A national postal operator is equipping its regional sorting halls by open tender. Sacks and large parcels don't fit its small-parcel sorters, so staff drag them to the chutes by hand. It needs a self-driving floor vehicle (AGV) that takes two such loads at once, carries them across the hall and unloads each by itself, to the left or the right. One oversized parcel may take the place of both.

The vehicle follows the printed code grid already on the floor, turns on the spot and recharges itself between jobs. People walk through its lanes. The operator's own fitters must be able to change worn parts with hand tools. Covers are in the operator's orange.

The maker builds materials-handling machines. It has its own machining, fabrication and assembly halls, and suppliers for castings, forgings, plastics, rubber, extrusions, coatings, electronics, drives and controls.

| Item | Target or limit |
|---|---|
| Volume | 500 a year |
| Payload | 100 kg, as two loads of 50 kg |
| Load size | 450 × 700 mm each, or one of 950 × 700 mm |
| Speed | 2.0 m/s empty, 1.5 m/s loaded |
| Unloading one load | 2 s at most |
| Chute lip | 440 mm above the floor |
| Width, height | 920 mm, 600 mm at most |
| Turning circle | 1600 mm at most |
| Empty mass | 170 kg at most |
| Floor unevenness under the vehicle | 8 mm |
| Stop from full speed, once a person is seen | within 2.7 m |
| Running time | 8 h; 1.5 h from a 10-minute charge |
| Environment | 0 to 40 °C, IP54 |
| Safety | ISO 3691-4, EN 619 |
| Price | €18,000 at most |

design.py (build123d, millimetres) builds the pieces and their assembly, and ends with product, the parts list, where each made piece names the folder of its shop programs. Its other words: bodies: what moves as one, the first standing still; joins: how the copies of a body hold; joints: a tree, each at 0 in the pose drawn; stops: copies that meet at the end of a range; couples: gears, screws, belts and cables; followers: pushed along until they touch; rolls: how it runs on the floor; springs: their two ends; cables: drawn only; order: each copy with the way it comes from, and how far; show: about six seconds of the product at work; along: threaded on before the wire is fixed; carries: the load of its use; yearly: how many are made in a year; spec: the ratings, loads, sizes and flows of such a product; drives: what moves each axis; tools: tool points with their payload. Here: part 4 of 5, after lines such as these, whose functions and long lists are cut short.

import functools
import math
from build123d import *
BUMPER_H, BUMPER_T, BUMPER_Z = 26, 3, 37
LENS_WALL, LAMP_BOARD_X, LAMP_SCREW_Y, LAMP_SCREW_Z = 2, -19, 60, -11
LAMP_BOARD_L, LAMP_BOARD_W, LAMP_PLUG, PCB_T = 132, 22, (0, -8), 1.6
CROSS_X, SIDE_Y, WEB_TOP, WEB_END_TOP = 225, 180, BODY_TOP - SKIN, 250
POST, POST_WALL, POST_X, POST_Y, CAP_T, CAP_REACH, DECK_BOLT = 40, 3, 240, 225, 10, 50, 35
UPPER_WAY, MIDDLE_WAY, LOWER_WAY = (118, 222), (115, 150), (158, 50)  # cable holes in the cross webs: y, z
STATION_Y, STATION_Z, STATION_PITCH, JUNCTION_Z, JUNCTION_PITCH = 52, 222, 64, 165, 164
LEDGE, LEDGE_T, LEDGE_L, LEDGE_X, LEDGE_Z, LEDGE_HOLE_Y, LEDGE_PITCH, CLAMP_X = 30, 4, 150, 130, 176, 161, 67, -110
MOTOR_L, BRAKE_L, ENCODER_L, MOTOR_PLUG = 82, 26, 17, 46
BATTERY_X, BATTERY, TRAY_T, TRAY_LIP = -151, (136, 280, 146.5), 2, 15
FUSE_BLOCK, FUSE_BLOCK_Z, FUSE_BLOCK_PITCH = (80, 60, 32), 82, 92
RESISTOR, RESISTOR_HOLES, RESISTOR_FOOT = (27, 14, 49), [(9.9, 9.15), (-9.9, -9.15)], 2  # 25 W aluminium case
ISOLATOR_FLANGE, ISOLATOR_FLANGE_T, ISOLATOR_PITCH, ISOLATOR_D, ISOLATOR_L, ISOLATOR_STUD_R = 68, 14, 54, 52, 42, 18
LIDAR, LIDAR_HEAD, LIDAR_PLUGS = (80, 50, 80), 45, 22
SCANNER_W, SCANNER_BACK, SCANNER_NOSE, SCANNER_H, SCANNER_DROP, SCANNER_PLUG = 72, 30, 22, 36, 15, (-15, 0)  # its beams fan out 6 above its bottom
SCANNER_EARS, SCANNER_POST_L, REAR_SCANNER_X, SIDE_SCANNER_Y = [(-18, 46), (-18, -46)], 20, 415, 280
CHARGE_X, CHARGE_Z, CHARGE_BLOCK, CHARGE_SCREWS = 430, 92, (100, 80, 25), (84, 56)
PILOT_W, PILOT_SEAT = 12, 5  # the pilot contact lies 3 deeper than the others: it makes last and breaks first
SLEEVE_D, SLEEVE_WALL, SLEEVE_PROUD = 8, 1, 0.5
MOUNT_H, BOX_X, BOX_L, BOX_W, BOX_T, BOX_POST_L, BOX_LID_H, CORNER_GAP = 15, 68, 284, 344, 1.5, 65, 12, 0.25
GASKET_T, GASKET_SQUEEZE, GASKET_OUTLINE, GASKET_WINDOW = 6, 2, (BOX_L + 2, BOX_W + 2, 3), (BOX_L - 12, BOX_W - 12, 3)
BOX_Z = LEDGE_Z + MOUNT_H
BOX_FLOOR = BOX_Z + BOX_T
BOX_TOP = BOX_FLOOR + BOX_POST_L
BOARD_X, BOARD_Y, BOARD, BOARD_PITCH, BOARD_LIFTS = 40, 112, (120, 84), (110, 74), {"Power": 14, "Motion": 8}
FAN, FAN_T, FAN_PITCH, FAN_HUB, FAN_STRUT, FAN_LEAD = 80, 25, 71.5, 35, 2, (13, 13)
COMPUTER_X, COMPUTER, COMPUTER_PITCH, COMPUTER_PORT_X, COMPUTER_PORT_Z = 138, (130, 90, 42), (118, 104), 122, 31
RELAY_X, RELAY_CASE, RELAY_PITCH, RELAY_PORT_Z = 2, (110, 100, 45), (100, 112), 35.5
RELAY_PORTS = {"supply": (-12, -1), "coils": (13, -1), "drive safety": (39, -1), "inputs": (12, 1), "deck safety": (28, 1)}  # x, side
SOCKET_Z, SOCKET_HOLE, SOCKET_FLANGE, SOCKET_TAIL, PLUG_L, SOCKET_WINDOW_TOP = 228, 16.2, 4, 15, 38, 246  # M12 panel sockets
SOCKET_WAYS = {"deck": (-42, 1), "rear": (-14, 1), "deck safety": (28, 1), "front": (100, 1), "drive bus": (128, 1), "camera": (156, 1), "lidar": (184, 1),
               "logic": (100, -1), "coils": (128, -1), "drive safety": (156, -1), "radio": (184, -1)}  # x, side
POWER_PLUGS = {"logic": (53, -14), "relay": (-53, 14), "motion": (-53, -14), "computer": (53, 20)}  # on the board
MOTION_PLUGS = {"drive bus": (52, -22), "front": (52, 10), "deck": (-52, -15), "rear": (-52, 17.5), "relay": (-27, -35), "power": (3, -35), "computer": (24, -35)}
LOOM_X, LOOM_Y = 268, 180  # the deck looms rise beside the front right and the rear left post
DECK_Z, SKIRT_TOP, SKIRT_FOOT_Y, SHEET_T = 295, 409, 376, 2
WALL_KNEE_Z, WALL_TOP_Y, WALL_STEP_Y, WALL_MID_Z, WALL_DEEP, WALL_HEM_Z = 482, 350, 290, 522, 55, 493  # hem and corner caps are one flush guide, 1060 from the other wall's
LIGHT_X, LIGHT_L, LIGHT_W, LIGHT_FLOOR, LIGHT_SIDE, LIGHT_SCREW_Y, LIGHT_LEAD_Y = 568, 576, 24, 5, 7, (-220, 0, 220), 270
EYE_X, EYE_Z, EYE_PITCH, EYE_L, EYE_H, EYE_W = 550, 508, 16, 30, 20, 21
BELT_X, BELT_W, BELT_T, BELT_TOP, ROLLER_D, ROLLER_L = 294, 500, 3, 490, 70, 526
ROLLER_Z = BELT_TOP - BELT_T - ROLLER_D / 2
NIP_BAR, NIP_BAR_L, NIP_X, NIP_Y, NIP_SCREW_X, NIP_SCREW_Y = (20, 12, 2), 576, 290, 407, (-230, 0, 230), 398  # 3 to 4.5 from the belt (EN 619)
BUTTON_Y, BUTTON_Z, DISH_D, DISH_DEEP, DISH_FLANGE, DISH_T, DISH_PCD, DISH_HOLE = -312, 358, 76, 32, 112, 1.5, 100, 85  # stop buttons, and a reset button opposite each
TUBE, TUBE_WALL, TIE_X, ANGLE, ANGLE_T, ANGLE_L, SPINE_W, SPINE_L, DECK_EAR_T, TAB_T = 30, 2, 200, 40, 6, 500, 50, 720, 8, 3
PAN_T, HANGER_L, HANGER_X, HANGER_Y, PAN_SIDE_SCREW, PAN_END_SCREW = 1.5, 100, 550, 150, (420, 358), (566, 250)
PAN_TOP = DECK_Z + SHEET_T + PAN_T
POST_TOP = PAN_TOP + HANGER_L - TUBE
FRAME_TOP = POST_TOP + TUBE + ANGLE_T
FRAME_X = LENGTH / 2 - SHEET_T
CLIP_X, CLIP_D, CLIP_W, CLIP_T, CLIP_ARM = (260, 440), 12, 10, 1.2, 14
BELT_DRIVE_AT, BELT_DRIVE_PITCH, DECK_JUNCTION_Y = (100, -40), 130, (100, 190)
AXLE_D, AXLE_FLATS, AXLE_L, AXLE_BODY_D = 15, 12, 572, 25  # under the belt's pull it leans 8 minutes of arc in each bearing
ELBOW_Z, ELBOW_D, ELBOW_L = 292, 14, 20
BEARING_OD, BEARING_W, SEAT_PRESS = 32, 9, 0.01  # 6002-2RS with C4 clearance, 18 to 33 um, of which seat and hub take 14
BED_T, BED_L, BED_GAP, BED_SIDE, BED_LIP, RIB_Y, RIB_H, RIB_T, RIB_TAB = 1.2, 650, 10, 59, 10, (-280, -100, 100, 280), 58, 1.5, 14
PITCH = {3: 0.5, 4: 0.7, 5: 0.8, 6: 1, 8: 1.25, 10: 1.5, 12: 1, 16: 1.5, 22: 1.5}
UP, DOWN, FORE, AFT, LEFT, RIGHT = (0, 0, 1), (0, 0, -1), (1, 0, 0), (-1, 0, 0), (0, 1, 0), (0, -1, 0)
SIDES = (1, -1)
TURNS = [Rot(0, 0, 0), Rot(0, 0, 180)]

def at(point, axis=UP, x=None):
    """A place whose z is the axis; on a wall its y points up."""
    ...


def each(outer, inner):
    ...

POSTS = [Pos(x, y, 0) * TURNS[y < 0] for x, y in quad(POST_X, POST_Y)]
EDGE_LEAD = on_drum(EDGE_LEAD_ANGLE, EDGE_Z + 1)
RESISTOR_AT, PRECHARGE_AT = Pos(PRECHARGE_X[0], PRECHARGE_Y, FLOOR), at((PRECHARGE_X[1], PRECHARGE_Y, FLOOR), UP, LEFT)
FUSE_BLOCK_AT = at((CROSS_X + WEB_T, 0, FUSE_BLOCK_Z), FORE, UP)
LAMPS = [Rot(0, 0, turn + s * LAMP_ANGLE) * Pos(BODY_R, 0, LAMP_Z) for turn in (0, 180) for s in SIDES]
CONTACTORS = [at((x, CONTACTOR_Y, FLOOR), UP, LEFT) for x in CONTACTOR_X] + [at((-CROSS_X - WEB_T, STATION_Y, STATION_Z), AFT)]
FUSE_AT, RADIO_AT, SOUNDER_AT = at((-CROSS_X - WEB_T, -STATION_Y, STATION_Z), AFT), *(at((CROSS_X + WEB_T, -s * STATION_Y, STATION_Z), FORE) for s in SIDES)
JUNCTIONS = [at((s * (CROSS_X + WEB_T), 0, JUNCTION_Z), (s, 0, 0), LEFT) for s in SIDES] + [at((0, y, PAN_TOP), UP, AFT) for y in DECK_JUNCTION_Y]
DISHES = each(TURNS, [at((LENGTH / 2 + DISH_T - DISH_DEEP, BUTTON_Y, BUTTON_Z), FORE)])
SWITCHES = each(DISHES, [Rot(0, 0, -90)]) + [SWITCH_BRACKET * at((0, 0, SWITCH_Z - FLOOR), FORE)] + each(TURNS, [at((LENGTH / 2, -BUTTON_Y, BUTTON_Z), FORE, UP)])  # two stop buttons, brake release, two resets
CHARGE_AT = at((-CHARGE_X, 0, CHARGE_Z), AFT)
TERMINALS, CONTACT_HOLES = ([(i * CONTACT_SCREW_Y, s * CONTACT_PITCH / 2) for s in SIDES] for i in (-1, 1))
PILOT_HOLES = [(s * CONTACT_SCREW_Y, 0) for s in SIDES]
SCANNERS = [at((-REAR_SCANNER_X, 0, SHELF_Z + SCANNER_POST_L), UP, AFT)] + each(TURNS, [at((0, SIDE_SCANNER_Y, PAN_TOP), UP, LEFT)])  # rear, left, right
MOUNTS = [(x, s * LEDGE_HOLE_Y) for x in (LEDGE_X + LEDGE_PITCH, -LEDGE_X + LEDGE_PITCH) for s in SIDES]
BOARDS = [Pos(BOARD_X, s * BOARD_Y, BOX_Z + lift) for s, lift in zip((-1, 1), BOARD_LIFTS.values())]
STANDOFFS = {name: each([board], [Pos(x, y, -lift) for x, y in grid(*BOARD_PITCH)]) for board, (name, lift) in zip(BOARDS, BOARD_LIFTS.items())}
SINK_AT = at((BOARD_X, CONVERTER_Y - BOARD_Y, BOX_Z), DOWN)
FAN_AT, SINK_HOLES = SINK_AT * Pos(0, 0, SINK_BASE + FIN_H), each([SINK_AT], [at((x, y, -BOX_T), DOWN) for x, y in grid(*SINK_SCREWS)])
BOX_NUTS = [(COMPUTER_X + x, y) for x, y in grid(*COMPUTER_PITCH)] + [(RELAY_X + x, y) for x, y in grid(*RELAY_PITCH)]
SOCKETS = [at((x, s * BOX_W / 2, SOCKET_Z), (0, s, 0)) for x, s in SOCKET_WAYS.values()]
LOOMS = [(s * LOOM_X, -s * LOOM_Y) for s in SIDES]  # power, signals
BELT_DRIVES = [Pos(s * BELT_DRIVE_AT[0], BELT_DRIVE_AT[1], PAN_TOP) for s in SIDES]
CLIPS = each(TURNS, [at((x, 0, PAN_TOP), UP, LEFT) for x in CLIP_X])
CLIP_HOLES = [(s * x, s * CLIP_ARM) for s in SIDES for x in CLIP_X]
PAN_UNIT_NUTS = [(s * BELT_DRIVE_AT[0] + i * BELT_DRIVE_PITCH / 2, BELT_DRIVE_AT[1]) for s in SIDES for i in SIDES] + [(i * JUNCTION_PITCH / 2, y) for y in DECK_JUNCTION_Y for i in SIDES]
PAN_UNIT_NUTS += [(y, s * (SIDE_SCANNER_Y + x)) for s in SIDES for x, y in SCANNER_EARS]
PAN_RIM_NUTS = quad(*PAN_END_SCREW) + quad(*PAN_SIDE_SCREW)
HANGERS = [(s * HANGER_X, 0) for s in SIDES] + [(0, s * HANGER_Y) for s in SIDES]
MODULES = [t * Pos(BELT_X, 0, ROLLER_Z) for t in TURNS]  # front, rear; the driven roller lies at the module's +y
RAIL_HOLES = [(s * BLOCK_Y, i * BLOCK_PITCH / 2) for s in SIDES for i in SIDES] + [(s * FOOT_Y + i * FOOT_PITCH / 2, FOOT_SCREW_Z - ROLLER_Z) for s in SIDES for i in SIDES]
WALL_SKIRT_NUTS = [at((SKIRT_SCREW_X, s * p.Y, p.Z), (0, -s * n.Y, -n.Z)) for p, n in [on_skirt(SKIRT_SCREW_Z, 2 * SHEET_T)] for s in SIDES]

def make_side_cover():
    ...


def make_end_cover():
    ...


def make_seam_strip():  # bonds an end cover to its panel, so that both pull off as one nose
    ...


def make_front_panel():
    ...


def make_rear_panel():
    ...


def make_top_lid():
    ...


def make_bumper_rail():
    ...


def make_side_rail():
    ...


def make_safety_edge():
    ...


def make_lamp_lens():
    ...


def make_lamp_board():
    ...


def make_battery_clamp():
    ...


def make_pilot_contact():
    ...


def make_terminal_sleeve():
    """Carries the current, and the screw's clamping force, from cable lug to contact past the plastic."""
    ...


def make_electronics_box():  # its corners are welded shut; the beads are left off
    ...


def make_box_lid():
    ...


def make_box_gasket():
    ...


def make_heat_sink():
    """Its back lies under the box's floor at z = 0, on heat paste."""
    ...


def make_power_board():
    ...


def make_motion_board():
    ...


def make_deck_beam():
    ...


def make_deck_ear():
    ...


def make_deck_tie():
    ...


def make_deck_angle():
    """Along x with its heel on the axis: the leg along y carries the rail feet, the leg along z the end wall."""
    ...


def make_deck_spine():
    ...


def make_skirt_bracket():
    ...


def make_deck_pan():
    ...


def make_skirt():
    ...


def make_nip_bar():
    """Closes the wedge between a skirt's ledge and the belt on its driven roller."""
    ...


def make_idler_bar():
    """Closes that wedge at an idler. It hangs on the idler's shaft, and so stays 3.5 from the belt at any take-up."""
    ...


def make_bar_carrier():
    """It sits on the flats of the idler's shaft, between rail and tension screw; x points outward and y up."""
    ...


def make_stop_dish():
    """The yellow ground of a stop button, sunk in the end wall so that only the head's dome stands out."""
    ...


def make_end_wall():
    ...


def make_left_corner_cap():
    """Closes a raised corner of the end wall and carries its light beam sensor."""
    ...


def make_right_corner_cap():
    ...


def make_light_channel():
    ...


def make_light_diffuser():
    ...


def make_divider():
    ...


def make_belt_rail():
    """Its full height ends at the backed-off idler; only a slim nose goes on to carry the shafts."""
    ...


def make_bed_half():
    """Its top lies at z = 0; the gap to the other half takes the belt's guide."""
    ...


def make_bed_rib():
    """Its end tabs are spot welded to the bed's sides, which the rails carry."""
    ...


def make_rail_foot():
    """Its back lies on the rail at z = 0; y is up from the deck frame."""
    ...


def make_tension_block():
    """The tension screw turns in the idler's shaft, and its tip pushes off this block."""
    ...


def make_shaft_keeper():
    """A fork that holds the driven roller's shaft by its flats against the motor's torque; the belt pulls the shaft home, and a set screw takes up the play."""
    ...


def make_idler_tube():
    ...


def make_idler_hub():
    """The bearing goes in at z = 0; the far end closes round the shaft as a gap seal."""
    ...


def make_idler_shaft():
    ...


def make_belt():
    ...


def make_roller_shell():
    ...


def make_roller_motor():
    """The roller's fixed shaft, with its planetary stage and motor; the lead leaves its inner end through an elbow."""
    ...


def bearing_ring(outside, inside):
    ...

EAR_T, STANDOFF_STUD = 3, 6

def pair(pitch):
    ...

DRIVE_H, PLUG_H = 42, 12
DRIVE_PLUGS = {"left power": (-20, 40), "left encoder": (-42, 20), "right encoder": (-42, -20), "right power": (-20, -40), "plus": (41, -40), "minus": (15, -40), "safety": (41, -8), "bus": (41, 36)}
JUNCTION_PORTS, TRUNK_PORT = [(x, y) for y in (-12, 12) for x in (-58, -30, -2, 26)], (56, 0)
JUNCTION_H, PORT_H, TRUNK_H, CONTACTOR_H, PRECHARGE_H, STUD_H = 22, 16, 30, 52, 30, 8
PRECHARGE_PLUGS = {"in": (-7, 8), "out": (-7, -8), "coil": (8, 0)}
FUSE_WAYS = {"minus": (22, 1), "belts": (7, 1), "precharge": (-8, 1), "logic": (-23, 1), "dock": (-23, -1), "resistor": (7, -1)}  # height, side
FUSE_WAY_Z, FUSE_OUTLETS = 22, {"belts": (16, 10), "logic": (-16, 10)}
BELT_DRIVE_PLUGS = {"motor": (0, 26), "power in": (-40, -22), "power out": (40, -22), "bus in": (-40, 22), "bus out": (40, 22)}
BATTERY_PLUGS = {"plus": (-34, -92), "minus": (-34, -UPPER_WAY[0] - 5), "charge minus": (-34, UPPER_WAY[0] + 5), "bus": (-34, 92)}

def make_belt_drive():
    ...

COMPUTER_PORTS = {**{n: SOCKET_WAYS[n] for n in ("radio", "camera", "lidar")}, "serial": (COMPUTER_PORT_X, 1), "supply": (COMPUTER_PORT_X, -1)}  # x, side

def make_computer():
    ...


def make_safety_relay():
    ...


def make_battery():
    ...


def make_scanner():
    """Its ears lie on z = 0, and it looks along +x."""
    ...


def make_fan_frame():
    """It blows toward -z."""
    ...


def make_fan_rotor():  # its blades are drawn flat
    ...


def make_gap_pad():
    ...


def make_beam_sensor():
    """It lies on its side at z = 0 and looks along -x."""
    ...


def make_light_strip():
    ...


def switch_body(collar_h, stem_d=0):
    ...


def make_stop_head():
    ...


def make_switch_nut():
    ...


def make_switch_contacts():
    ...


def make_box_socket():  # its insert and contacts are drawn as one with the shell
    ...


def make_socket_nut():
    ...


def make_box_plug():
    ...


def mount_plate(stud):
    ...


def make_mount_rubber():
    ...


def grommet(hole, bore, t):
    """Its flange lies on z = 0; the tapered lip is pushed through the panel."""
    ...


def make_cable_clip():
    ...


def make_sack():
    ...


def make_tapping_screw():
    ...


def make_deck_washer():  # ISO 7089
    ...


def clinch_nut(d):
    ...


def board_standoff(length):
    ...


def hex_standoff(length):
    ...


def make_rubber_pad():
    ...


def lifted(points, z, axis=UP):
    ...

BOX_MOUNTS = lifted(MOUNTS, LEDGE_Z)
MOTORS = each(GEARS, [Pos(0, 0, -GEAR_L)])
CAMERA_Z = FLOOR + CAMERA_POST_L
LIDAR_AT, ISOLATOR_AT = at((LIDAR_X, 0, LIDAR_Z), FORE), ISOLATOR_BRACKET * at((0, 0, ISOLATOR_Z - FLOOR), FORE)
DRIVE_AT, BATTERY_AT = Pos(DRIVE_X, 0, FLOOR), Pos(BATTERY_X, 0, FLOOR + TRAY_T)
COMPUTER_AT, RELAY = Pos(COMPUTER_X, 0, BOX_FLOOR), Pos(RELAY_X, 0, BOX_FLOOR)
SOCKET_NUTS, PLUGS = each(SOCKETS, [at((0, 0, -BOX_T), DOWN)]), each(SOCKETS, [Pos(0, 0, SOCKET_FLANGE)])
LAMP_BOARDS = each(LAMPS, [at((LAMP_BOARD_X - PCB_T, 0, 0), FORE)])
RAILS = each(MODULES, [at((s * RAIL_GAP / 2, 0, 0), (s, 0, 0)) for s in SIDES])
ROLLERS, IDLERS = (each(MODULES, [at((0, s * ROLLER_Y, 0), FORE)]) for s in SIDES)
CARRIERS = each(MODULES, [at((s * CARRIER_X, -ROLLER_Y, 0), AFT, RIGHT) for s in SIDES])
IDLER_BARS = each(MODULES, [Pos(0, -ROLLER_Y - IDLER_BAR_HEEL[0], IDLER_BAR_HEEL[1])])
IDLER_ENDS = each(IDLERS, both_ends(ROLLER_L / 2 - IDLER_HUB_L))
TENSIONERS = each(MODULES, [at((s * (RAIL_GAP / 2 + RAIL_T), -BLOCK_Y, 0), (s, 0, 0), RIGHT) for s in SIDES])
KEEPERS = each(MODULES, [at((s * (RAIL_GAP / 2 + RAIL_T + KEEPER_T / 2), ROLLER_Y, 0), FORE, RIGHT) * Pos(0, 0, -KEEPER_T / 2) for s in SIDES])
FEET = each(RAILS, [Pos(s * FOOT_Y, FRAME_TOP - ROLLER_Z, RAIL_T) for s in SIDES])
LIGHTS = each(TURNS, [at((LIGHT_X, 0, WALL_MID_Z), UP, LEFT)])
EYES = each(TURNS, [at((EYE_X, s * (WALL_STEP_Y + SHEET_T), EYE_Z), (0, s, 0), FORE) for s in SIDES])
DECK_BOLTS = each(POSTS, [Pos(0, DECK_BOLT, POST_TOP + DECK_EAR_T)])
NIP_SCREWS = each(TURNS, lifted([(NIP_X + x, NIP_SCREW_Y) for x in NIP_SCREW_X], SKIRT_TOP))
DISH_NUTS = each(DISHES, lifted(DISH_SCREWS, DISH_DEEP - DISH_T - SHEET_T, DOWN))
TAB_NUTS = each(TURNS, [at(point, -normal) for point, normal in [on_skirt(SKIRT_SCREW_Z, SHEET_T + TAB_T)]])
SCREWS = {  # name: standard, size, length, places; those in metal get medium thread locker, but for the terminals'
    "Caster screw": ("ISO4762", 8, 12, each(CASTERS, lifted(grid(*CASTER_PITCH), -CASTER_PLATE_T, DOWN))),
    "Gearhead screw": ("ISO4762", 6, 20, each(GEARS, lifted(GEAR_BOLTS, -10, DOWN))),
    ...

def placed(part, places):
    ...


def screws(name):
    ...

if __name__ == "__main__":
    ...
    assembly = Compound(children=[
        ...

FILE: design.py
        *placed(make_terminal_sleeve(), each([CHARGE_AT], lifted(TERMINALS, -SLEEVE_PROUD))),  # Terminal sleeve
        *screws("Contact screw"),  # Contact screw
        CHARGE_AT * Pos(0, 0, CHARGE_BLOCK[2] - PILOT_SEAT) * make_pilot_contact(),  # Pilot contact-1
        *screws("Pilot screw"),  # Pilot screw
        *screws("Charge block screw"),  # Charge block screw
        *placed(hex_standoff(SCANNER_POST_L), each(SCANNERS[:1], lifted(SCANNER_EARS, -SCANNER_POST_L))),  # Scanner post
        *placed(make_scanner(), SCANNERS),  # Scanner
        *screws("Scanner screw"),  # Scanner screw
        BATTERY_AT * make_battery(),  # Battery-1
        Pos(CLAMP_X, 0, LEDGE_Z) * make_battery_clamp(),  # Battery clamp-1
        *placed(make_rubber_pad(), lifted([(CLAMP_X, s * BATTERY[1] / 3) for s in SIDES], LEDGE_Z)),  # Battery pad
        *screws("Clamp screw"),  # Clamp screw
        *placed(mount_plate(10), BOX_MOUNTS),  # Mount stud plate
        *placed(make_mount_rubber(), each(BOX_MOUNTS, [Pos(0, 0, MOUNT_H / 2)])),  # Mount rubber
        *placed(mount_plate(0), lifted(MOUNTS, BOX_Z, DOWN)),  # Mount top plate
        make_electronics_box(),  # Electronics box-1
        *placed(clinch_nut(4), lifted(BOX_NUTS, BOX_Z, DOWN)),  # Box clinch nut
        *placed(board_standoff(BOARD_LIFTS["Power"]), STANDOFFS["Power"]),  # Power board standoff
        *placed(board_standoff(BOARD_LIFTS["Motion"]), STANDOFFS["Motion"]),  # Motion board standoff
        SINK_AT * make_heat_sink(),  # Heat sink-1
        *screws("Sink screw"),  # Sink screw
        FAN_AT * make_fan_frame(),  # Fan frame-1

        FAN_AT * make_fan_rotor(),  # Fan rotor-1
        *screws("Fan screw"),  # Fan screw
        SINK_AT * at((0, 0, -BOX_T), DOWN) * make_gap_pad(),  # Gap pad-1
        *placed(make_box_socket(), SOCKETS),  # Box socket
        *placed(make_socket_nut(), SOCKET_NUTS),  # Socket nut
        *placed(make_box_plug(), PLUGS),  # Box plug
        BOARDS[0] * make_power_board(),  # Power board-1
        BOARDS[1] * make_motion_board(),  # Motion board-1
        *screws("Board screw"),  # Board screw
        COMPUTER_AT * make_computer(),  # Navigation computer-1
        RELAY * make_safety_relay(),  # Safety relay-1
        *screws("Box unit screw"),  # Box unit screw
        *placed(hex_standoff(BOX_POST_L), lifted(MOUNTS, BOX_FLOOR)),  # Box post
        Pos(BOX_X, 0, BOX_TOP - GASKET_T) * make_box_gasket(),  # Box gasket-1
        at((BOX_X, 0, BOX_TOP + BOX_T), DOWN) * make_box_lid(),  # Box lid-1
        *screws("Box lid screw"),  # Box lid screw
        make_front_panel(),  # Front panel-1
        TURNS[1] * make_rear_panel(),  # Rear panel-1
        *placed(make_lamp_lens(), LAMPS),  # Lamp lens
        *placed(make_lamp_board(), LAMP_BOARDS),  # Lamp board
        *placed(make_tapping_screw(), each(LAMP_BOARDS, lifted([(s * LAMP_SCREW_Y, LAMP_SCREW_Z) for s in SIDES], 0, DOWN))),  # Lamp screw
        *placed(make_side_cover(), TURNS),  # Side cover
        *placed(make_end_cover(), TURNS),  # End cover
        *placed(make_seam_strip(), TURNS),  # Seam strip
        Pos(0, 0, WEB_TOP) * make_top_lid(),  # Top lid-1
        *screws("Lid screw"),  # Lid screw
        *placed(make_bumper_rail(), TURNS),  # Bumper rail
        *placed(make_side_rail(), TURNS),  # Side rail
        *screws("Bumper screw"),  # Bumper screw
        *placed(make_safety_edge(), TURNS),  # Safety edge
        *placed(make_deck_beam(), lifted([(0, s * POST_Y) for s in SIDES], POST_TOP + TUBE / 2)),  # Deck beam
        *placed(make_deck_ear(), each(POSTS, [Pos(0, 0, POST_TOP)])),  # Deck ear
        *placed(make_deck_tie(), [at((s * TIE_X, 0, POST_TOP + TUBE / 2), UP, LEFT) for s in SIDES]),  # Deck tie
        *placed(make_deck_angle(), each(TURNS, [at((FRAME_X, 0, FRAME_TOP), DOWN, RIGHT)])),  # Deck angle
        Pos(0, 0, FRAME_TOP - ANGLE_T) * make_deck_spine(),  # Deck spine-1
        *placed(make_skirt_bracket(), TURNS),  # Skirt bracket
        *placed(clinch_nut(5), TAB_NUTS),  # Bracket clinch nut
        *placed(hex_standoff(HANGER_L), lifted(HANGERS, PAN_TOP + HANGER_L, DOWN)),  # Pan hanger
        Pos(0, 0, PAN_TOP - PAN_T) * make_deck_pan(),  # Deck pan-1
        *placed(clinch_nut(4), lifted(PAN_UNIT_NUTS + CLIP_HOLES, PAN_TOP - PAN_T, DOWN) + lifted(PAN_RIM_NUTS, PAN_TOP)),  # Pan clinch nut
        *placed(grommet(30, 24, PAN_T), lifted(LOOMS, PAN_TOP)),  # Pan grommet
        *placed(make_belt_drive(), BELT_DRIVES),  # Belt drive
        *screws("Pan unit screw"),  # Pan unit screw
        *screws("Hanger screw"),  # Hanger screw
        *placed(make_cable_clip(), CLIPS),  # Cable clip
        *screws("Clip screw"),  # Clip screw
        *placed(make_deck_washer(), DECK_BOLTS),  # Deck washer
        *screws("Deck bolt"),  # Deck bolt
        *placed(make_bed_half(), each(MODULES, each([Pos(0, 0, ROLLER_D / 2)], TURNS))),  # Bed half
        *placed(make_bed_rib(), each(MODULES, [Pos(0, y, ROLLER_D / 2 - BED_T) for y in RIB_Y])),  # Bed rib
        *placed(clinch_nut(6), each(RAILS, lifted(RAIL_HOLES, -BED_T, DOWN))),  # Bed clinch nut
        *placed(make_belt_rail(), RAILS),  # Belt rail
        *placed(make_roller_shell(), ROLLERS),  # Roller shell
        *placed(make_roller_motor(), ROLLERS),  # Roller motor
        *placed(make_idler_tube(), IDLERS),  # Idler tube
        *placed(make_idler_shaft(), IDLERS),  # Idler shaft
        *placed(make_idler_hub(), IDLER_ENDS),  # Idler hub
        *placed(bearing_ring(BEARING_OD, 20.5), IDLER_ENDS),  # Idler bearing outer
        *placed(bearing_ring(20.4, AXLE_D), IDLER_ENDS),  # Idler bearing inner
        *placed(make_shaft_keeper(), KEEPERS),  # Shaft keeper
        *screws("Keeper screw"),  # Keeper screw
        *screws("Keeper set screw"),  # Keeper set screw
        *placed(make_tension_block(), TENSIONERS),  # Tension block
        *screws("Tension block screw"),  # Tension block screw
        *screws("Tension screw"),  # Tension screw
        *placed(make_rail_foot(), FEET),  # Rail foot
        *screws("Rail screw"),  # Rail screw
        *placed(make_belt(), MODULES),  # Belt
        *placed(make_bar_carrier(), CARRIERS),  # Bar carrier
        *placed(make_idler_bar(), IDLER_BARS),  # Idler bar
        *screws("Idler bar screw"),  # Idler bar screw
        *screws("Foot screw"),  # Foot screw
        Pos(0, 0, ROLLER_Z) * make_divider(),  # Divider-1
        *screws("Divider screw"),  # Divider screw
        *placed(make_end_wall(), TURNS),  # End wall
        *placed(make_left_corner_cap(), TURNS),  # Left corner cap
        *placed(make_right_corner_cap(), TURNS),  # Right corner cap
        *placed(clinch_nut(5), each(TURNS, WALL_SKIRT_NUTS)),  # Wall clinch nut
        *placed(make_beam_sensor(), EYES),  # Beam sensor
        *screws("Sensor screw"),  # Sensor screw
        *placed(make_light_channel(), LIGHTS),  # Light channel
        *screws("Light screw"),  # Light screw
        *placed(make_light_strip(), each(LIGHTS, [Pos(0, 0, LIGHT_FLOOR)])),  # Light strip
        *placed(make_light_diffuser(), each(LIGHTS, [Pos(0, 0, LIGHT_SIDE)])),  # Light diffuser
        *placed(clinch_nut(4), DISH_NUTS),  # Dish clinch nut
        *placed(make_stop_dish(), DISHES),  # Stop dish
        *screws("Dish screw"),  # Dish screw
        *placed(switch_body(11, 18), SWITCHES[:2]),  # Stop button body
        *placed(make_stop_head(), SWITCHES[:2]),  # Stop button head
        *placed(make_switch_nut(), each(SWITCHES[:2], [Pos(0, 0, -DISH_T)])),  # Stop button nut
        *placed(make_switch_contacts(), SWITCHES[:2]),  # Stop button contacts
        *placed(switch_body(3), SWITCHES[3:]),  # Reset button body
        *placed(make_switch_nut(), each(SWITCHES[3:], [Pos(0, 0, -SHEET_T)])),  # Reset button nut
        *placed(make_switch_contacts(), SWITCHES[3:]),  # Reset button contacts
        *screws("Wall screw"),  # Wall screw
        *placed(make_skirt(), TURNS),  # Skirt
        *placed(clinch_nut(4), each(NIP_SCREWS, [at((0, 0, -SHEET_T), DOWN)])),  # Skirt clinch nut
        *placed(make_nip_bar(), each(TURNS, [at((NIP_X, NIP_Y, SKIRT_TOP), UP, AFT)])),  # Nip bar
        *screws("Nip bar screw"),  # Nip bar screw
        *screws("Skirt screw"),  # Skirt screw
        *screws("Pan rim screw"),  # Pan rim screw
        Pos(BELT_X, 0, BELT_TOP) * make_sack(),  # Mail sack-1
    ])


def nth(k, *names, per=1):
    """The copies that belong to the k-th unit (from 0), when each unit has per of them."""
    return [f"{name}-{k * per + i + 1}" for name in names for i in range(per)]


def every(name, count, first=1):
    return [f"{name}-{first + i}" for i in range(count)]


def put(names, way=None, travel=60):
    names = [names] if isinstance(names, str) else names
    return {"put": names, "from": [round(v, 4) for v in way], "travel": travel} if way else {"put": names}


def along(name, places, first=0, count=None, travel=30):
    """Steps that bring copies in along the z of their places, those of one direction together."""
    ways = {}
    for k, place in list(enumerate(places))[first:None if count is None else first + count]:
        ways.setdefault(tuple(round(v, 4) + 0 for v in place.z_axis.direction), []).append(f"{name}-{k + 1}")
    return [put(names, way, travel) for way, names in ways.items()]


def drive_in(name, first=0, count=None):
    return along(name, SCREWS[name][3], first, count, SCREWS[name][2] + 3)


def group(name, steps, way=None, travel=300, path=None):
    return [{"group": name, "steps": steps}, {"put": ["@" + name], "path": path} if path else put("@" + name, way, travel)]


def made(name, material, finish, **more):
    return {name: {"folder": name.lower().replace(" ", "_"), "material": material, "finish": finish, **more}}


def bought(name, sold_as, material, finish, grams, **more):
    return {name: {"bought": sold_as, "material": material, "finish": finish, "grams": grams, **more}}


def thread(d, start, end, male=False):
    return {"male": male, "d": d, "pitch": PITCH[d], "from": list(start), "to": list(end)}


def tapped(d, points, z0, z1):
    return [thread(d, (x, y, z0), (x, y, z1)) for x, y in points]


def standoff_threads(length):
    return [thread(4, (0, 0, 0), (0, 0, -STANDOFF_STUD), True), thread(4, (0, 0, length), (0, 0, length - 10))]


def tip(place, xy, z):
    return (place * Pos(*xy, z)).position


def lead(d, colour, *corners, start="frame", turn=TURNS[0]):
    """A cable through these corners, each rounded to 3.6 diameters where there is room; it starts on the body named."""
    corners = [(turn * Pos(c)).position for c in corners]
    ways = [(b - a).normalized() for a, b in zip(corners, corners[1:])]
    through = [[start, corners[0], ways[0]]]
    for corner, before, after in zip(corners[1:], ways, ways[1:]):
        back = max(3.6 * d * math.tan(math.radians(before.get_angle(after)) / 2), 1.5 * d)
        through += [["frame", corner - before * back, before], ["frame", corner + after * back, after]]
    through.append(["frame", corners[-1], ways[-1]])
    through = [t for k, t in enumerate(through) if k in (0, len(through) - 1) or min((t[1] - through[k - 1][1]).dot(t[2]) + 9 * (k % 2 == 0), (through[-1][1] - t[1]).length) > 3]
    return {"d": d, "finish": colour + " rubber", "through": [[body, [round(v, 1) for v in point], [round(v, 3) for v in way]] for body, point, way in through]}


def rise(point, z):
    return Vector(point.X, point.Y, z)


def arch(d, colour, start, end, z, *between):
    """A cable that leaves and arrives upright and crosses at height z."""
    return lead(d, colour, start, rise(start, z), *between, rise(end, z), end)


def slack(point, way, size=46):
    """The corners of a spare turn of cable that starts at this point, along way."""
    way, aside = Vector(way) * size, Vector(UP).cross(Vector(way))
    return [point + way, point + way + aside * 2 + (0, 0, size), point + aside * 4 + (0, 0, size), point + aside * 6]


def wiring():
    drive = {n: tip(DRIVE_AT, xy, DRIVE_H + PLUG_H) for n, xy in DRIVE_PLUGS.items()}
    pack = {n: tip(BATTERY_AT, xy, BATTERY[2] + 10) for n, xy in BATTERY_PLUGS.items()}
    power, motion = ({n: tip(board, xy, PCB_T + 9) for n, xy in plugs.items()} for board, plugs in zip(BOARDS, (POWER_PLUGS, MOTION_PLUGS)))
    k1, k2, k3 = ([tip(c, xy, CONTACTOR_H + STUD_H) for xy in ((0, 11), (0, -11), (14, 0))] for c in CONTACTORS)
    precharge = {n: tip(PRECHARGE_AT, xy, PRECHARGE_H + STUD_H) for n, xy in PRECHARGE_PLUGS.items()}
    resistor = [tip(RESISTOR_AT, (0, s * RESISTOR[2] / 2), RESISTOR[1] / 2) for s in SIDES]
    fuse = [tip(FUSE_AT, (s * 14, 0), 24 + STUD_H) for s in SIDES]
    way = {n: tip(FUSE_BLOCK_AT, (x, s * (FUSE_BLOCK[1] / 2 + STUD_H - 0.5)), FUSE_WAY_Z) for n, (x, s) in FUSE_WAYS.items()}
    outlet = {n: tip(FUSE_BLOCK_AT, xy, FUSE_BLOCK[2] + STUD_H) for n, xy in FUSE_OUTLETS.items()}
    isolator = [tip(ISOLATOR_AT, xy, -ISOLATOR_L - PORT_H / 2) for xy in ((ISOLATOR_STUD_R, 6.5), (-ISOLATOR_STUD_R, 6.5), (0, ISOLATOR_STUD_R + 6.5), (-6.5, -ISOLATOR_STUD_R))]
    switch = [tip(place, (8, 23), -36) for place in SWITCHES]
    front, rear, deck, guard = ([tip(j, xy, JUNCTION_H + PORT_H) for xy in JUNCTION_PORTS] + [tip(j, TRUNK_PORT, JUNCTION_H + TRUNK_H)] for j in JUNCTIONS)
    belts = [{n: tip(place, xy, 34) for n, xy in BELT_DRIVE_PLUGS.items()} for place in BELT_DRIVES]
    plug, tail = ({n: tip(place, (0, 0), z) for n, place in zip(SOCKET_WAYS, SOCKETS)} for z in (SOCKET_FLANGE + PLUG_L, -SOCKET_TAIL))
    port = {n: Vector(x, s * (COMPUTER[1] / 2 + PLUG_H - 0.5), BOX_FLOOR + COMPUTER_PORT_Z) for n, (x, s) in COMPUTER_PORTS.items()}
    relay = {n: Vector(x, s * (RELAY_CASE[1] / 2 + STUD_H - 0.5), BOX_FLOOR + RELAY_PORT_Z) for n, (x, s) in RELAY_PORTS.items()}
    out = lambda point, reach: point + Vector(math.copysign(reach, point.X), 0, 0)
    across = lambda point, y: Vector(point.X, y, point.Z)
    contact, pilot = [tip(CHARGE_AT, xy, -5 - SLEEVE_PROUD) for xy in TERMINALS], tip(CHARGE_AT, PILOT_HOLES[1], -5)
    scanner, fan = [tip(place, SCANNER_PLUG, SCANNER_H - SCANNER_DROP + PLUG_H) for place in SCANNERS], tip(FAN_AT, (FAN / 2, FAN_LEAD[0]), FAN_LEAD[1])
    radio, sounder, lidar = tip(RADIO_AT, (0, -16), 28 + PLUG_H), tip(SOUNDER_AT, (0, -12), 30), [tip(LIDAR_AT, xy, -PORT_H) for xy in pair(LIDAR_PLUGS)]
    upper, (low_y, low_z), (middle_y, middle_z), lane = UPPER_WAY[0], LOWER_WAY, MIDDLE_WAY, POST_Y + POST / 2 + 10
    cables = [
        # 48 V: pack, fuse, isolator, both contactors, wheel drive, and back
        lead(7, "red", pack["plus"], rise(pack["plus"], 215), (-212, 5 - upper, STATION_Z), (-312, 5 - upper, STATION_Z), (-312, fuse[0].Y + 6, STATION_Z), fuse[0]),
        lead(7, "red", fuse[1], out(fuse[1], 82), rise(isolator[1], STATION_Z), isolator[1]),
        lead(7, "red", isolator[0], rise(isolator[0], 152), (-272, -low_y - 6, 190), (-256, -low_y - 4, low_z), (k1[0].X, -low_y - 4, low_z), (k1[0].X, -low_y - 4, 120), rise(k1[0], 120), k1[0]),
        arch(7, "red", k1[1], k2[0], 116), arch(7, "red", k2[1], drive["plus"], 116),
        lead(7, "black", pack["minus"], rise(pack["minus"], STATION_Z), (-262, pack["minus"].Y, STATION_Z), (-256, 5 - low_y, 110), (-256, 4 - low_y, low_z), (150, 4 - low_y, low_z), (150, -85, low_z), (150, -85, 112), rise(drive["minus"], 112), drive["minus"]),
        # the fuse block's feeds, and the precharge
        *(lead(5.5, colour, stud, rise(stud, 95), (stud.X, y, middle_z), (way[n].X, y, middle_z), across(way[n], y), way[n])
          for n, colour, stud, y in (("logic", "red", k1[0] + (-5, 4, 0), -middle_y - 8.7), ("precharge", "red", k1[1] + (-3, 0, 0), -middle_y - 2.9), ("belts", "red", k2[1] + (3, 0, 0), -middle_y + 2.9))),
        lead(5.5, "black", drive["minus"] + (3, 0, 0), rise(drive["minus"], middle_z) + (3, 0, 0), (186, 8.7 - middle_y, middle_z), (way["minus"].X, 8.7 - middle_y, middle_z), across(way["minus"], 8.7 - middle_y), way["minus"]),
        lead(3, "red", way["resistor"], across(way["resistor"], 62), (214, 74, 89), (resistor[1].X + 14, 71, 89), across(resistor[1], 71) + (0, 0, 36), across(resistor[1], 71), resistor[1]),
        lead(3, "red", resistor[0], across(resistor[0], 145), rise(across(resistor[0], 145), 82), rise(precharge["in"], 82), precharge["in"]),
        lead(5.5, "red", precharge["out"], rise(precharge["out"], 104), (216, 40, 104), (216, -10, 104), rise(drive["plus"], 104) + (3, 0, 0), drive["plus"] + (3, 0, 0)),
        # charging: contact, the isolator's second pole, contactor 3; the pilot feeds that contactor's coil
        lead(7, "red", contact[0], contact[0] + (40, 0, 0), (isolator[3].X, -50, isolator[3].Z), isolator[3]),
        lead(7, "red", isolator[2], rise(isolator[2], 196), (-330, -40, 200), out(k3[0], 52), k3[0]),
        lead(3, "grey", pilot, pilot + (50, 0, 0), (-372, 58, 130), (-345, 62, 190), out(k3[2], 24) + (0, 22, 0), k3[2] + (0, 2, 0)),
        lead(7, "red", k3[1], out(k3[1], 36), (-350, 15, 160), rise(isolator[0], 136) + (7, 0, 0), isolator[0] + (6, 0, 0)),
        lead(7, "black", contact[1], contact[1] + (32, 0, 0), (-392, 76, contact[1].Z), (-392, 76, 195), (-345, pack["charge minus"].Y, STATION_Z), rise(pack["charge minus"], STATION_Z), pack["charge minus"]),
        lead(5.5, "red", k3[0] + (0, 3, 0), out(k3[0], 22) + (0, 3, 0), (-305, 100, 150), (-256, low_y, 130), (-256, low_y, low_z), (170, low_y, low_z), (205, 110, way["dock"].Z), across(way["dock"], 110), way["dock"]),
        lead(4, "grey", pack["bus"], rise(pack["bus"], 212), (-212, upper - 5, STATION_Z - 3), (-268, upper - 5, STATION_Z - 3), (-296, 80, 196), out(rear[3], 30), rear[3]),
        lead(4, "grey", k3[2], out(k3[2], 16), (-312, 10, 205), out(rear[2], 40), rear[2]),
        # from the electronics box's plugs
        lead(7, "grey", plug["front"], across(plug["front"], lane + 11), (284, lane + 11, SOCKET_Z), (318, 150, 196), out(front[8], 38), front[8]),
        lead(7, "grey", plug["rear"], across(plug["rear"], lane + 11), (-284, lane + 11, SOCKET_Z), (-325, 150, 180), out(rear[8], 45), rear[8]),
        lead(5, "violet", plug["drive bus"], across(plug["drive bus"], 235), rise(across(plug["drive bus"], 235), 116), (plug["drive bus"].X, 150, 116), rise(drive["bus"], 116), drive["bus"]),
        lead(5, "green", plug["camera"], across(plug["camera"], 235), rise(across(plug["camera"], 235), CAMERA_Z - 16), (plug["camera"].X, 0, CAMERA_Z - 16), (44, 0, CAMERA_Z - 16)),
        lead(5, "green", plug["lidar"], across(plug["lidar"], lane), (272, lane, SOCKET_Z - 8), (285, 130, 135), lidar[0] + (-45, 0, 0), lidar[0]),
        lead(6, "red", outlet["logic"], out(outlet["logic"], 60), (328, -100, 130), (305, -200, 200), (284, -lane - 11, SOCKET_Z), across(plug["logic"], -lane - 11), plug["logic"]),
        lead(5, "green", plug["radio"], across(plug["radio"], -lane), (272, -lane, SOCKET_Z), (292, -130, radio.Z), out(radio, 24), radio),
        lead(5, "yellow", plug["drive safety"], across(plug["drive safety"], -235), rise(across(plug["drive safety"], -235), 128), (plug["drive safety"].X + 4, -70, 130), (drive["safety"].X - 14, -50, 130), rise(drive["safety"], 130), drive["safety"]),
        *(lead(3.5, "yellow", start, across(start, -235), rise(across(start, -235), z), (start.X, -175, z), *between, rise(coil, z), coil)
          for start, z, between, coil in ((plug["coils"] + (-3, 0, -1), 130, [(k1[2].X, -135, 130)], k1[2]), (plug["coils"] + (3, 0, -1), 118, [(k2[2].X, -140, 118)], k2[2]),
                                          (plug["coils"] + (0, 0, 3), 130, [(140, -80, 136), (168, 0, 142)], precharge["coil"]))),
        # inside the box
        *(lead(4, "grey", tail[n], across(tail[n], motion[n].Y), rise(motion[n], SOCKET_Z), motion[n]) for n in ("deck", "drive bus")),
        *(lead(4, colour, tail[n], across(tail[n], tail[n].Y * 0.96), rise(end, SOCKET_Z), end) for n, colour, end in (("rear", "grey", motion["rear"]), ("front", "grey", motion["front"]), ("logic", "red", power["logic"]))),
        *(lead(4, "green", tail[n], across(tail[n], tail[n].Y * 0.8), across(port[n], port[n].Y * 1.4), port[n]) for n in ("radio", "camera", "lidar")),
        *(lead(4, "yellow", tail[n], across(tail[n], y), across(relay[n], y), relay[n]) for n, y in (("coils", -112), ("drive safety", -104))),
        lead(4, "yellow", tail["deck safety"], relay["deck safety"]),
        lead(4, "yellow", motion["relay"], rise(motion["relay"], relay["inputs"].Z), relay["inputs"]),
        lead(3.5, "red", power["relay"], rise(power["relay"], relay["supply"].Z), relay["supply"]),
        arch(3.5, "red", power["motion"], motion["power"], 246),
        lead(3.5, "red", power["computer"], rise(power["computer"], 238), (port["supply"].X, power["computer"].Y, 238), across(port["supply"], -70), port["supply"]),
        lead(3.5, "grey", motion["computer"], rise(motion["computer"], port["serial"].Z), across(port["serial"], motion["computer"].Y), port["serial"]),
        # release switch, lidar, rear scanner, fan and sounder
        lead(4, "yellow", switch[2], rise(switch[2], 136), (335, front[3].Y + 8, 150), out(front[3], 30), front[3]),
        lead(5, "yellow", scanner[0], rise(scanner[0], 218), (-370, -48, 218), (-335, -48, 180), out(rear[1], 35), rear[1]),
        lead(3.5, "grey", fan, (292, fan.Y, fan.Z), out(front[1], 30), front[1]),
        lead(5, "yellow", lidar[1], lidar[1] + (-40, 0, 0), out(front[2], 40), front[2]),
        lead(4, "grey", sounder, out(sounder, 32), out(front[6], 24), front[6]),
        # up to the deck
        lead(10, "black", outlet["belts"], out(outlet["belts"], 38), (304, -90, 128), (*LOOMS[0], 165), (*LOOMS[0], 358), (215, -130, 358), (130, -95, 372), rise(belts[0]["power in"], 372), belts[0]["power in"]),
        lead(7, "grey", plug["deck"], across(plug["deck"], lane + 1), (LOOMS[1][0] - 2, lane + 1, SOCKET_Z), (*LOOMS[1], SOCKET_Z), (*LOOMS[1], 358), (-160, 140, 358), (-110, 120, 378), rise(deck[8], 378), deck[8]),
        lead(5, "yellow", plug["deck safety"], across(plug["deck safety"], 240), (0, lane + 1, 239), (LOOMS[1][0] - 2, lane + 1, 239), (LOOMS[1][0], LOOM_Y + 7.5, 239), (LOOMS[1][0], LOOM_Y + 7.5, 350),
             (-160, guard[8].Y, 350), (-110, guard[8].Y, 378), rise(guard[8], 378), guard[8]),
        arch(5, "yellow", scanner[1], guard[2], 358), arch(5, "yellow", scanner[2], guard[0], 358, (60, scanner[2].Y, 358), (180, -170, 303), (180, 140, 303), (120, guard[0].Y, 358)),
        arch(10, "black", belts[0]["power out"], belts[1]["power out"], 384),
        arch(5, "violet", deck[8] + (-6, -4, 0), belts[1]["bus in"], 371), arch(5, "violet", belts[1]["bus out"], belts[0]["bus in"], 353),
    ]
    for k, (s, side) in enumerate(zip(SIDES, ("left", "right"))):  # each motor's leads loop over to the drive
        phases, encoder = tip(MOTORS[k], (MOTOR_PLUG, 0), -22), tip(MOTORS[k], (MOTOR_PLUG, 0), -MOTOR_L - BRAKE_L - ENCODER_L / 2)
        cables.append(lead(6, "orange", phases, out(phases, 28), (74, s * 70, 136), rise(drive[side + " power"], 136), drive[side + " power"], start=side + " rocker"))
        cables.append(lead(5, "green", encoder, out(encoder, 24), (88, s * 36, 122), rise(drive[side + " encoder"], 122), drive[side + " encoder"], start=side + " rocker"))
    for k, turn in enumerate(TURNS):  # what is alike at both ends
        back = lambda point: (turn * Pos(point)).position
        lamps, edge = ([front[7], front[4]], front[5]) if k == 0 else ([back(rear[0]), back(rear[7])], back(rear[5]))
        for s, socket in zip(SIDES, lamps):
            lamp = LAMP_BOARDS[s < 0] * Pos(*LAMP_PLUG, -PCB_T - 4)
            cables.append(lead(3.5, "grey", lamp.position, tip(lamp, (0, 0), -22), *slack(Vector(362, s * 170, 164), (0, -s, 0)), (350, socket.Y, socket.Z), socket, turn=turn))
        foot = tip(EDGE_LEAD, (0, 0), -50)
        cables.append(lead(3.5, "yellow", tip(EDGE_LEAD, (0, 0), BUMPER_T + 0.1), foot, rise(foot, 60), rise(foot, 130), (356, 50, 165), *slack(Vector(356, 30, 180), RIGHT), out(edge, 60), edge, turn=turn))
        elbow, bar, eye_x = tip(ROLLERS[0], (-ELBOW_L, 0), -ELBOW_Z), Vector(LIGHT_X, LIGHT_LEAD_Y, WALL_MID_Z + LIGHT_FLOOR), LIGHT_X + 7
        motor = back(belts[k]["motor"])
        cables.append(lead(6, "orange", elbow, across(elbow, 16), rise(across(elbow, 16), 362), rise(motor, 362), motor, turn=turn))
        over = lambda socket: rise(socket, 351 if socket.Y < DECK_JUNCTION_Y[0] else 361)
        in_clips = lambda n: [Vector(x, 0, PAN_TOP + CLIP_T + CLIP_D / 2) + Vector(0, 0, 3.1).rotate(Axis.X, -72 * n) for x in (CLIP_X[1] + 50, CLIP_X[0] - 40)]  # five leads share them
        clipped = lambda n, socket: [*in_clips(n), *map(back, [across(over(socket), DECK_JUNCTION_Y[0] - 50), over(socket), socket])]
        sockets, reset = [deck[i] for i in ((0, 4, 1, 5), (2, 6, 3, 7))[k]], guard[(4, 7)[k]]
        cables.append(lead(3.5, "grey", bar, rise(bar, POST_TOP - 12), *clipped(0, sockets[0]), turn=turn))
        for s, n, socket in zip(SIDES, (1, 4), sockets[1:3]):
            eye = Vector(EYE_X + EYE_L / 2, s * (WALL_STEP_Y + 16), EYE_Z - 3)
            cables.append(lead(3.5, "grey", eye, (eye_x + 2, eye.Y, eye.Z), (eye_x, s * 260, eye.Z), (eye_x, s * 260, POST_TOP - 22), *clipped(n, socket), turn=turn))
        cables.append(lead(3.5, "yellow", switch[0], across(switch[0], -220), *clipped(3, sockets[3]), turn=turn))
        cables.append(lead(3.5, "yellow", switch[3], across(switch[3], 220), (510, 90, PAN_TOP + 3), *in_clips(2), *map(back, [(SIDES[k] * 190, 40, PAN_TOP + 12), (SIDES[k] * 130, 150, 345), rise(reset, 358), reset]), turn=turn))
    return cables

ORANGE, FRAME_BLACK, VIOLET = "#e2590c paint", "#26272a paint", "#8a5cff plastic"
STEEL, ALLOY, ALLOY_SHEET = "mild steel S235", "aluminium 6061-T6", "aluminium 5052-H32"
GEARHEAD = "planetary gearbox, 90 flange, two stages, 15:1, 80 N m, two 6005 output bearings"
SERVO = "brushless servo motor, 60 flange, 48 V 400 W, 1.27 N m, 3000 rpm, with 0.87 N m spring holding brake (140 J an emergency stop) and 17-bit safety encoder, IP54"
ROLLER = "brushless drum motor 70 x 526, 48 V 300 W, geared 10:1, Hall sensors, 9 N m, 273 rpm, elbow cable outlet, IP54"
CASTER = "twin-wheel swivel castor 75, polyurethane, plate 100 x 80, 100 kg"
WHEEL = "drive wheel 200 x 50, cast polyurethane bonded to a cast-iron centre, bore 20 H7 with DIN 6885 keyway, 500 kg"
STOP_BUTTON, RESET = "emergency stop mushroom for a 22 mm hole, head 40, twist release, 2 NC", "piezo push button 22 mm, 24 V, 1 NO"
RELEASE, ISOLATOR = "rotary selector for a 22 mm hole, two stay-put positions, 1 NO", "two-pole battery isolator switch 60 V DC 2 x 100 A, flange 68, M6 studs"
SOCKET = "circular connector M12, panel, front mount, IP67"  # 12-pin A for signals, D for Ethernet, L for the 48 V supply
AXIAL_FAN = f"axial fan {FAN} x {FAN} x {FAN_T} with finger guard and alarm output, 24 V 2.4 W, 64 m3/h, IP55"
MOUNT = "rubber anti-vibration mount 15 x 15, stud M4 x 10, tapped M4 x 5"
SWITCH_THREAD, SWITCH_NUT = [thread(22, (0, 0, -0.5), (0, 0, -13), True)], [thread(22, (0, 0, 0), (0, 0, -6))]
PIECES = {}
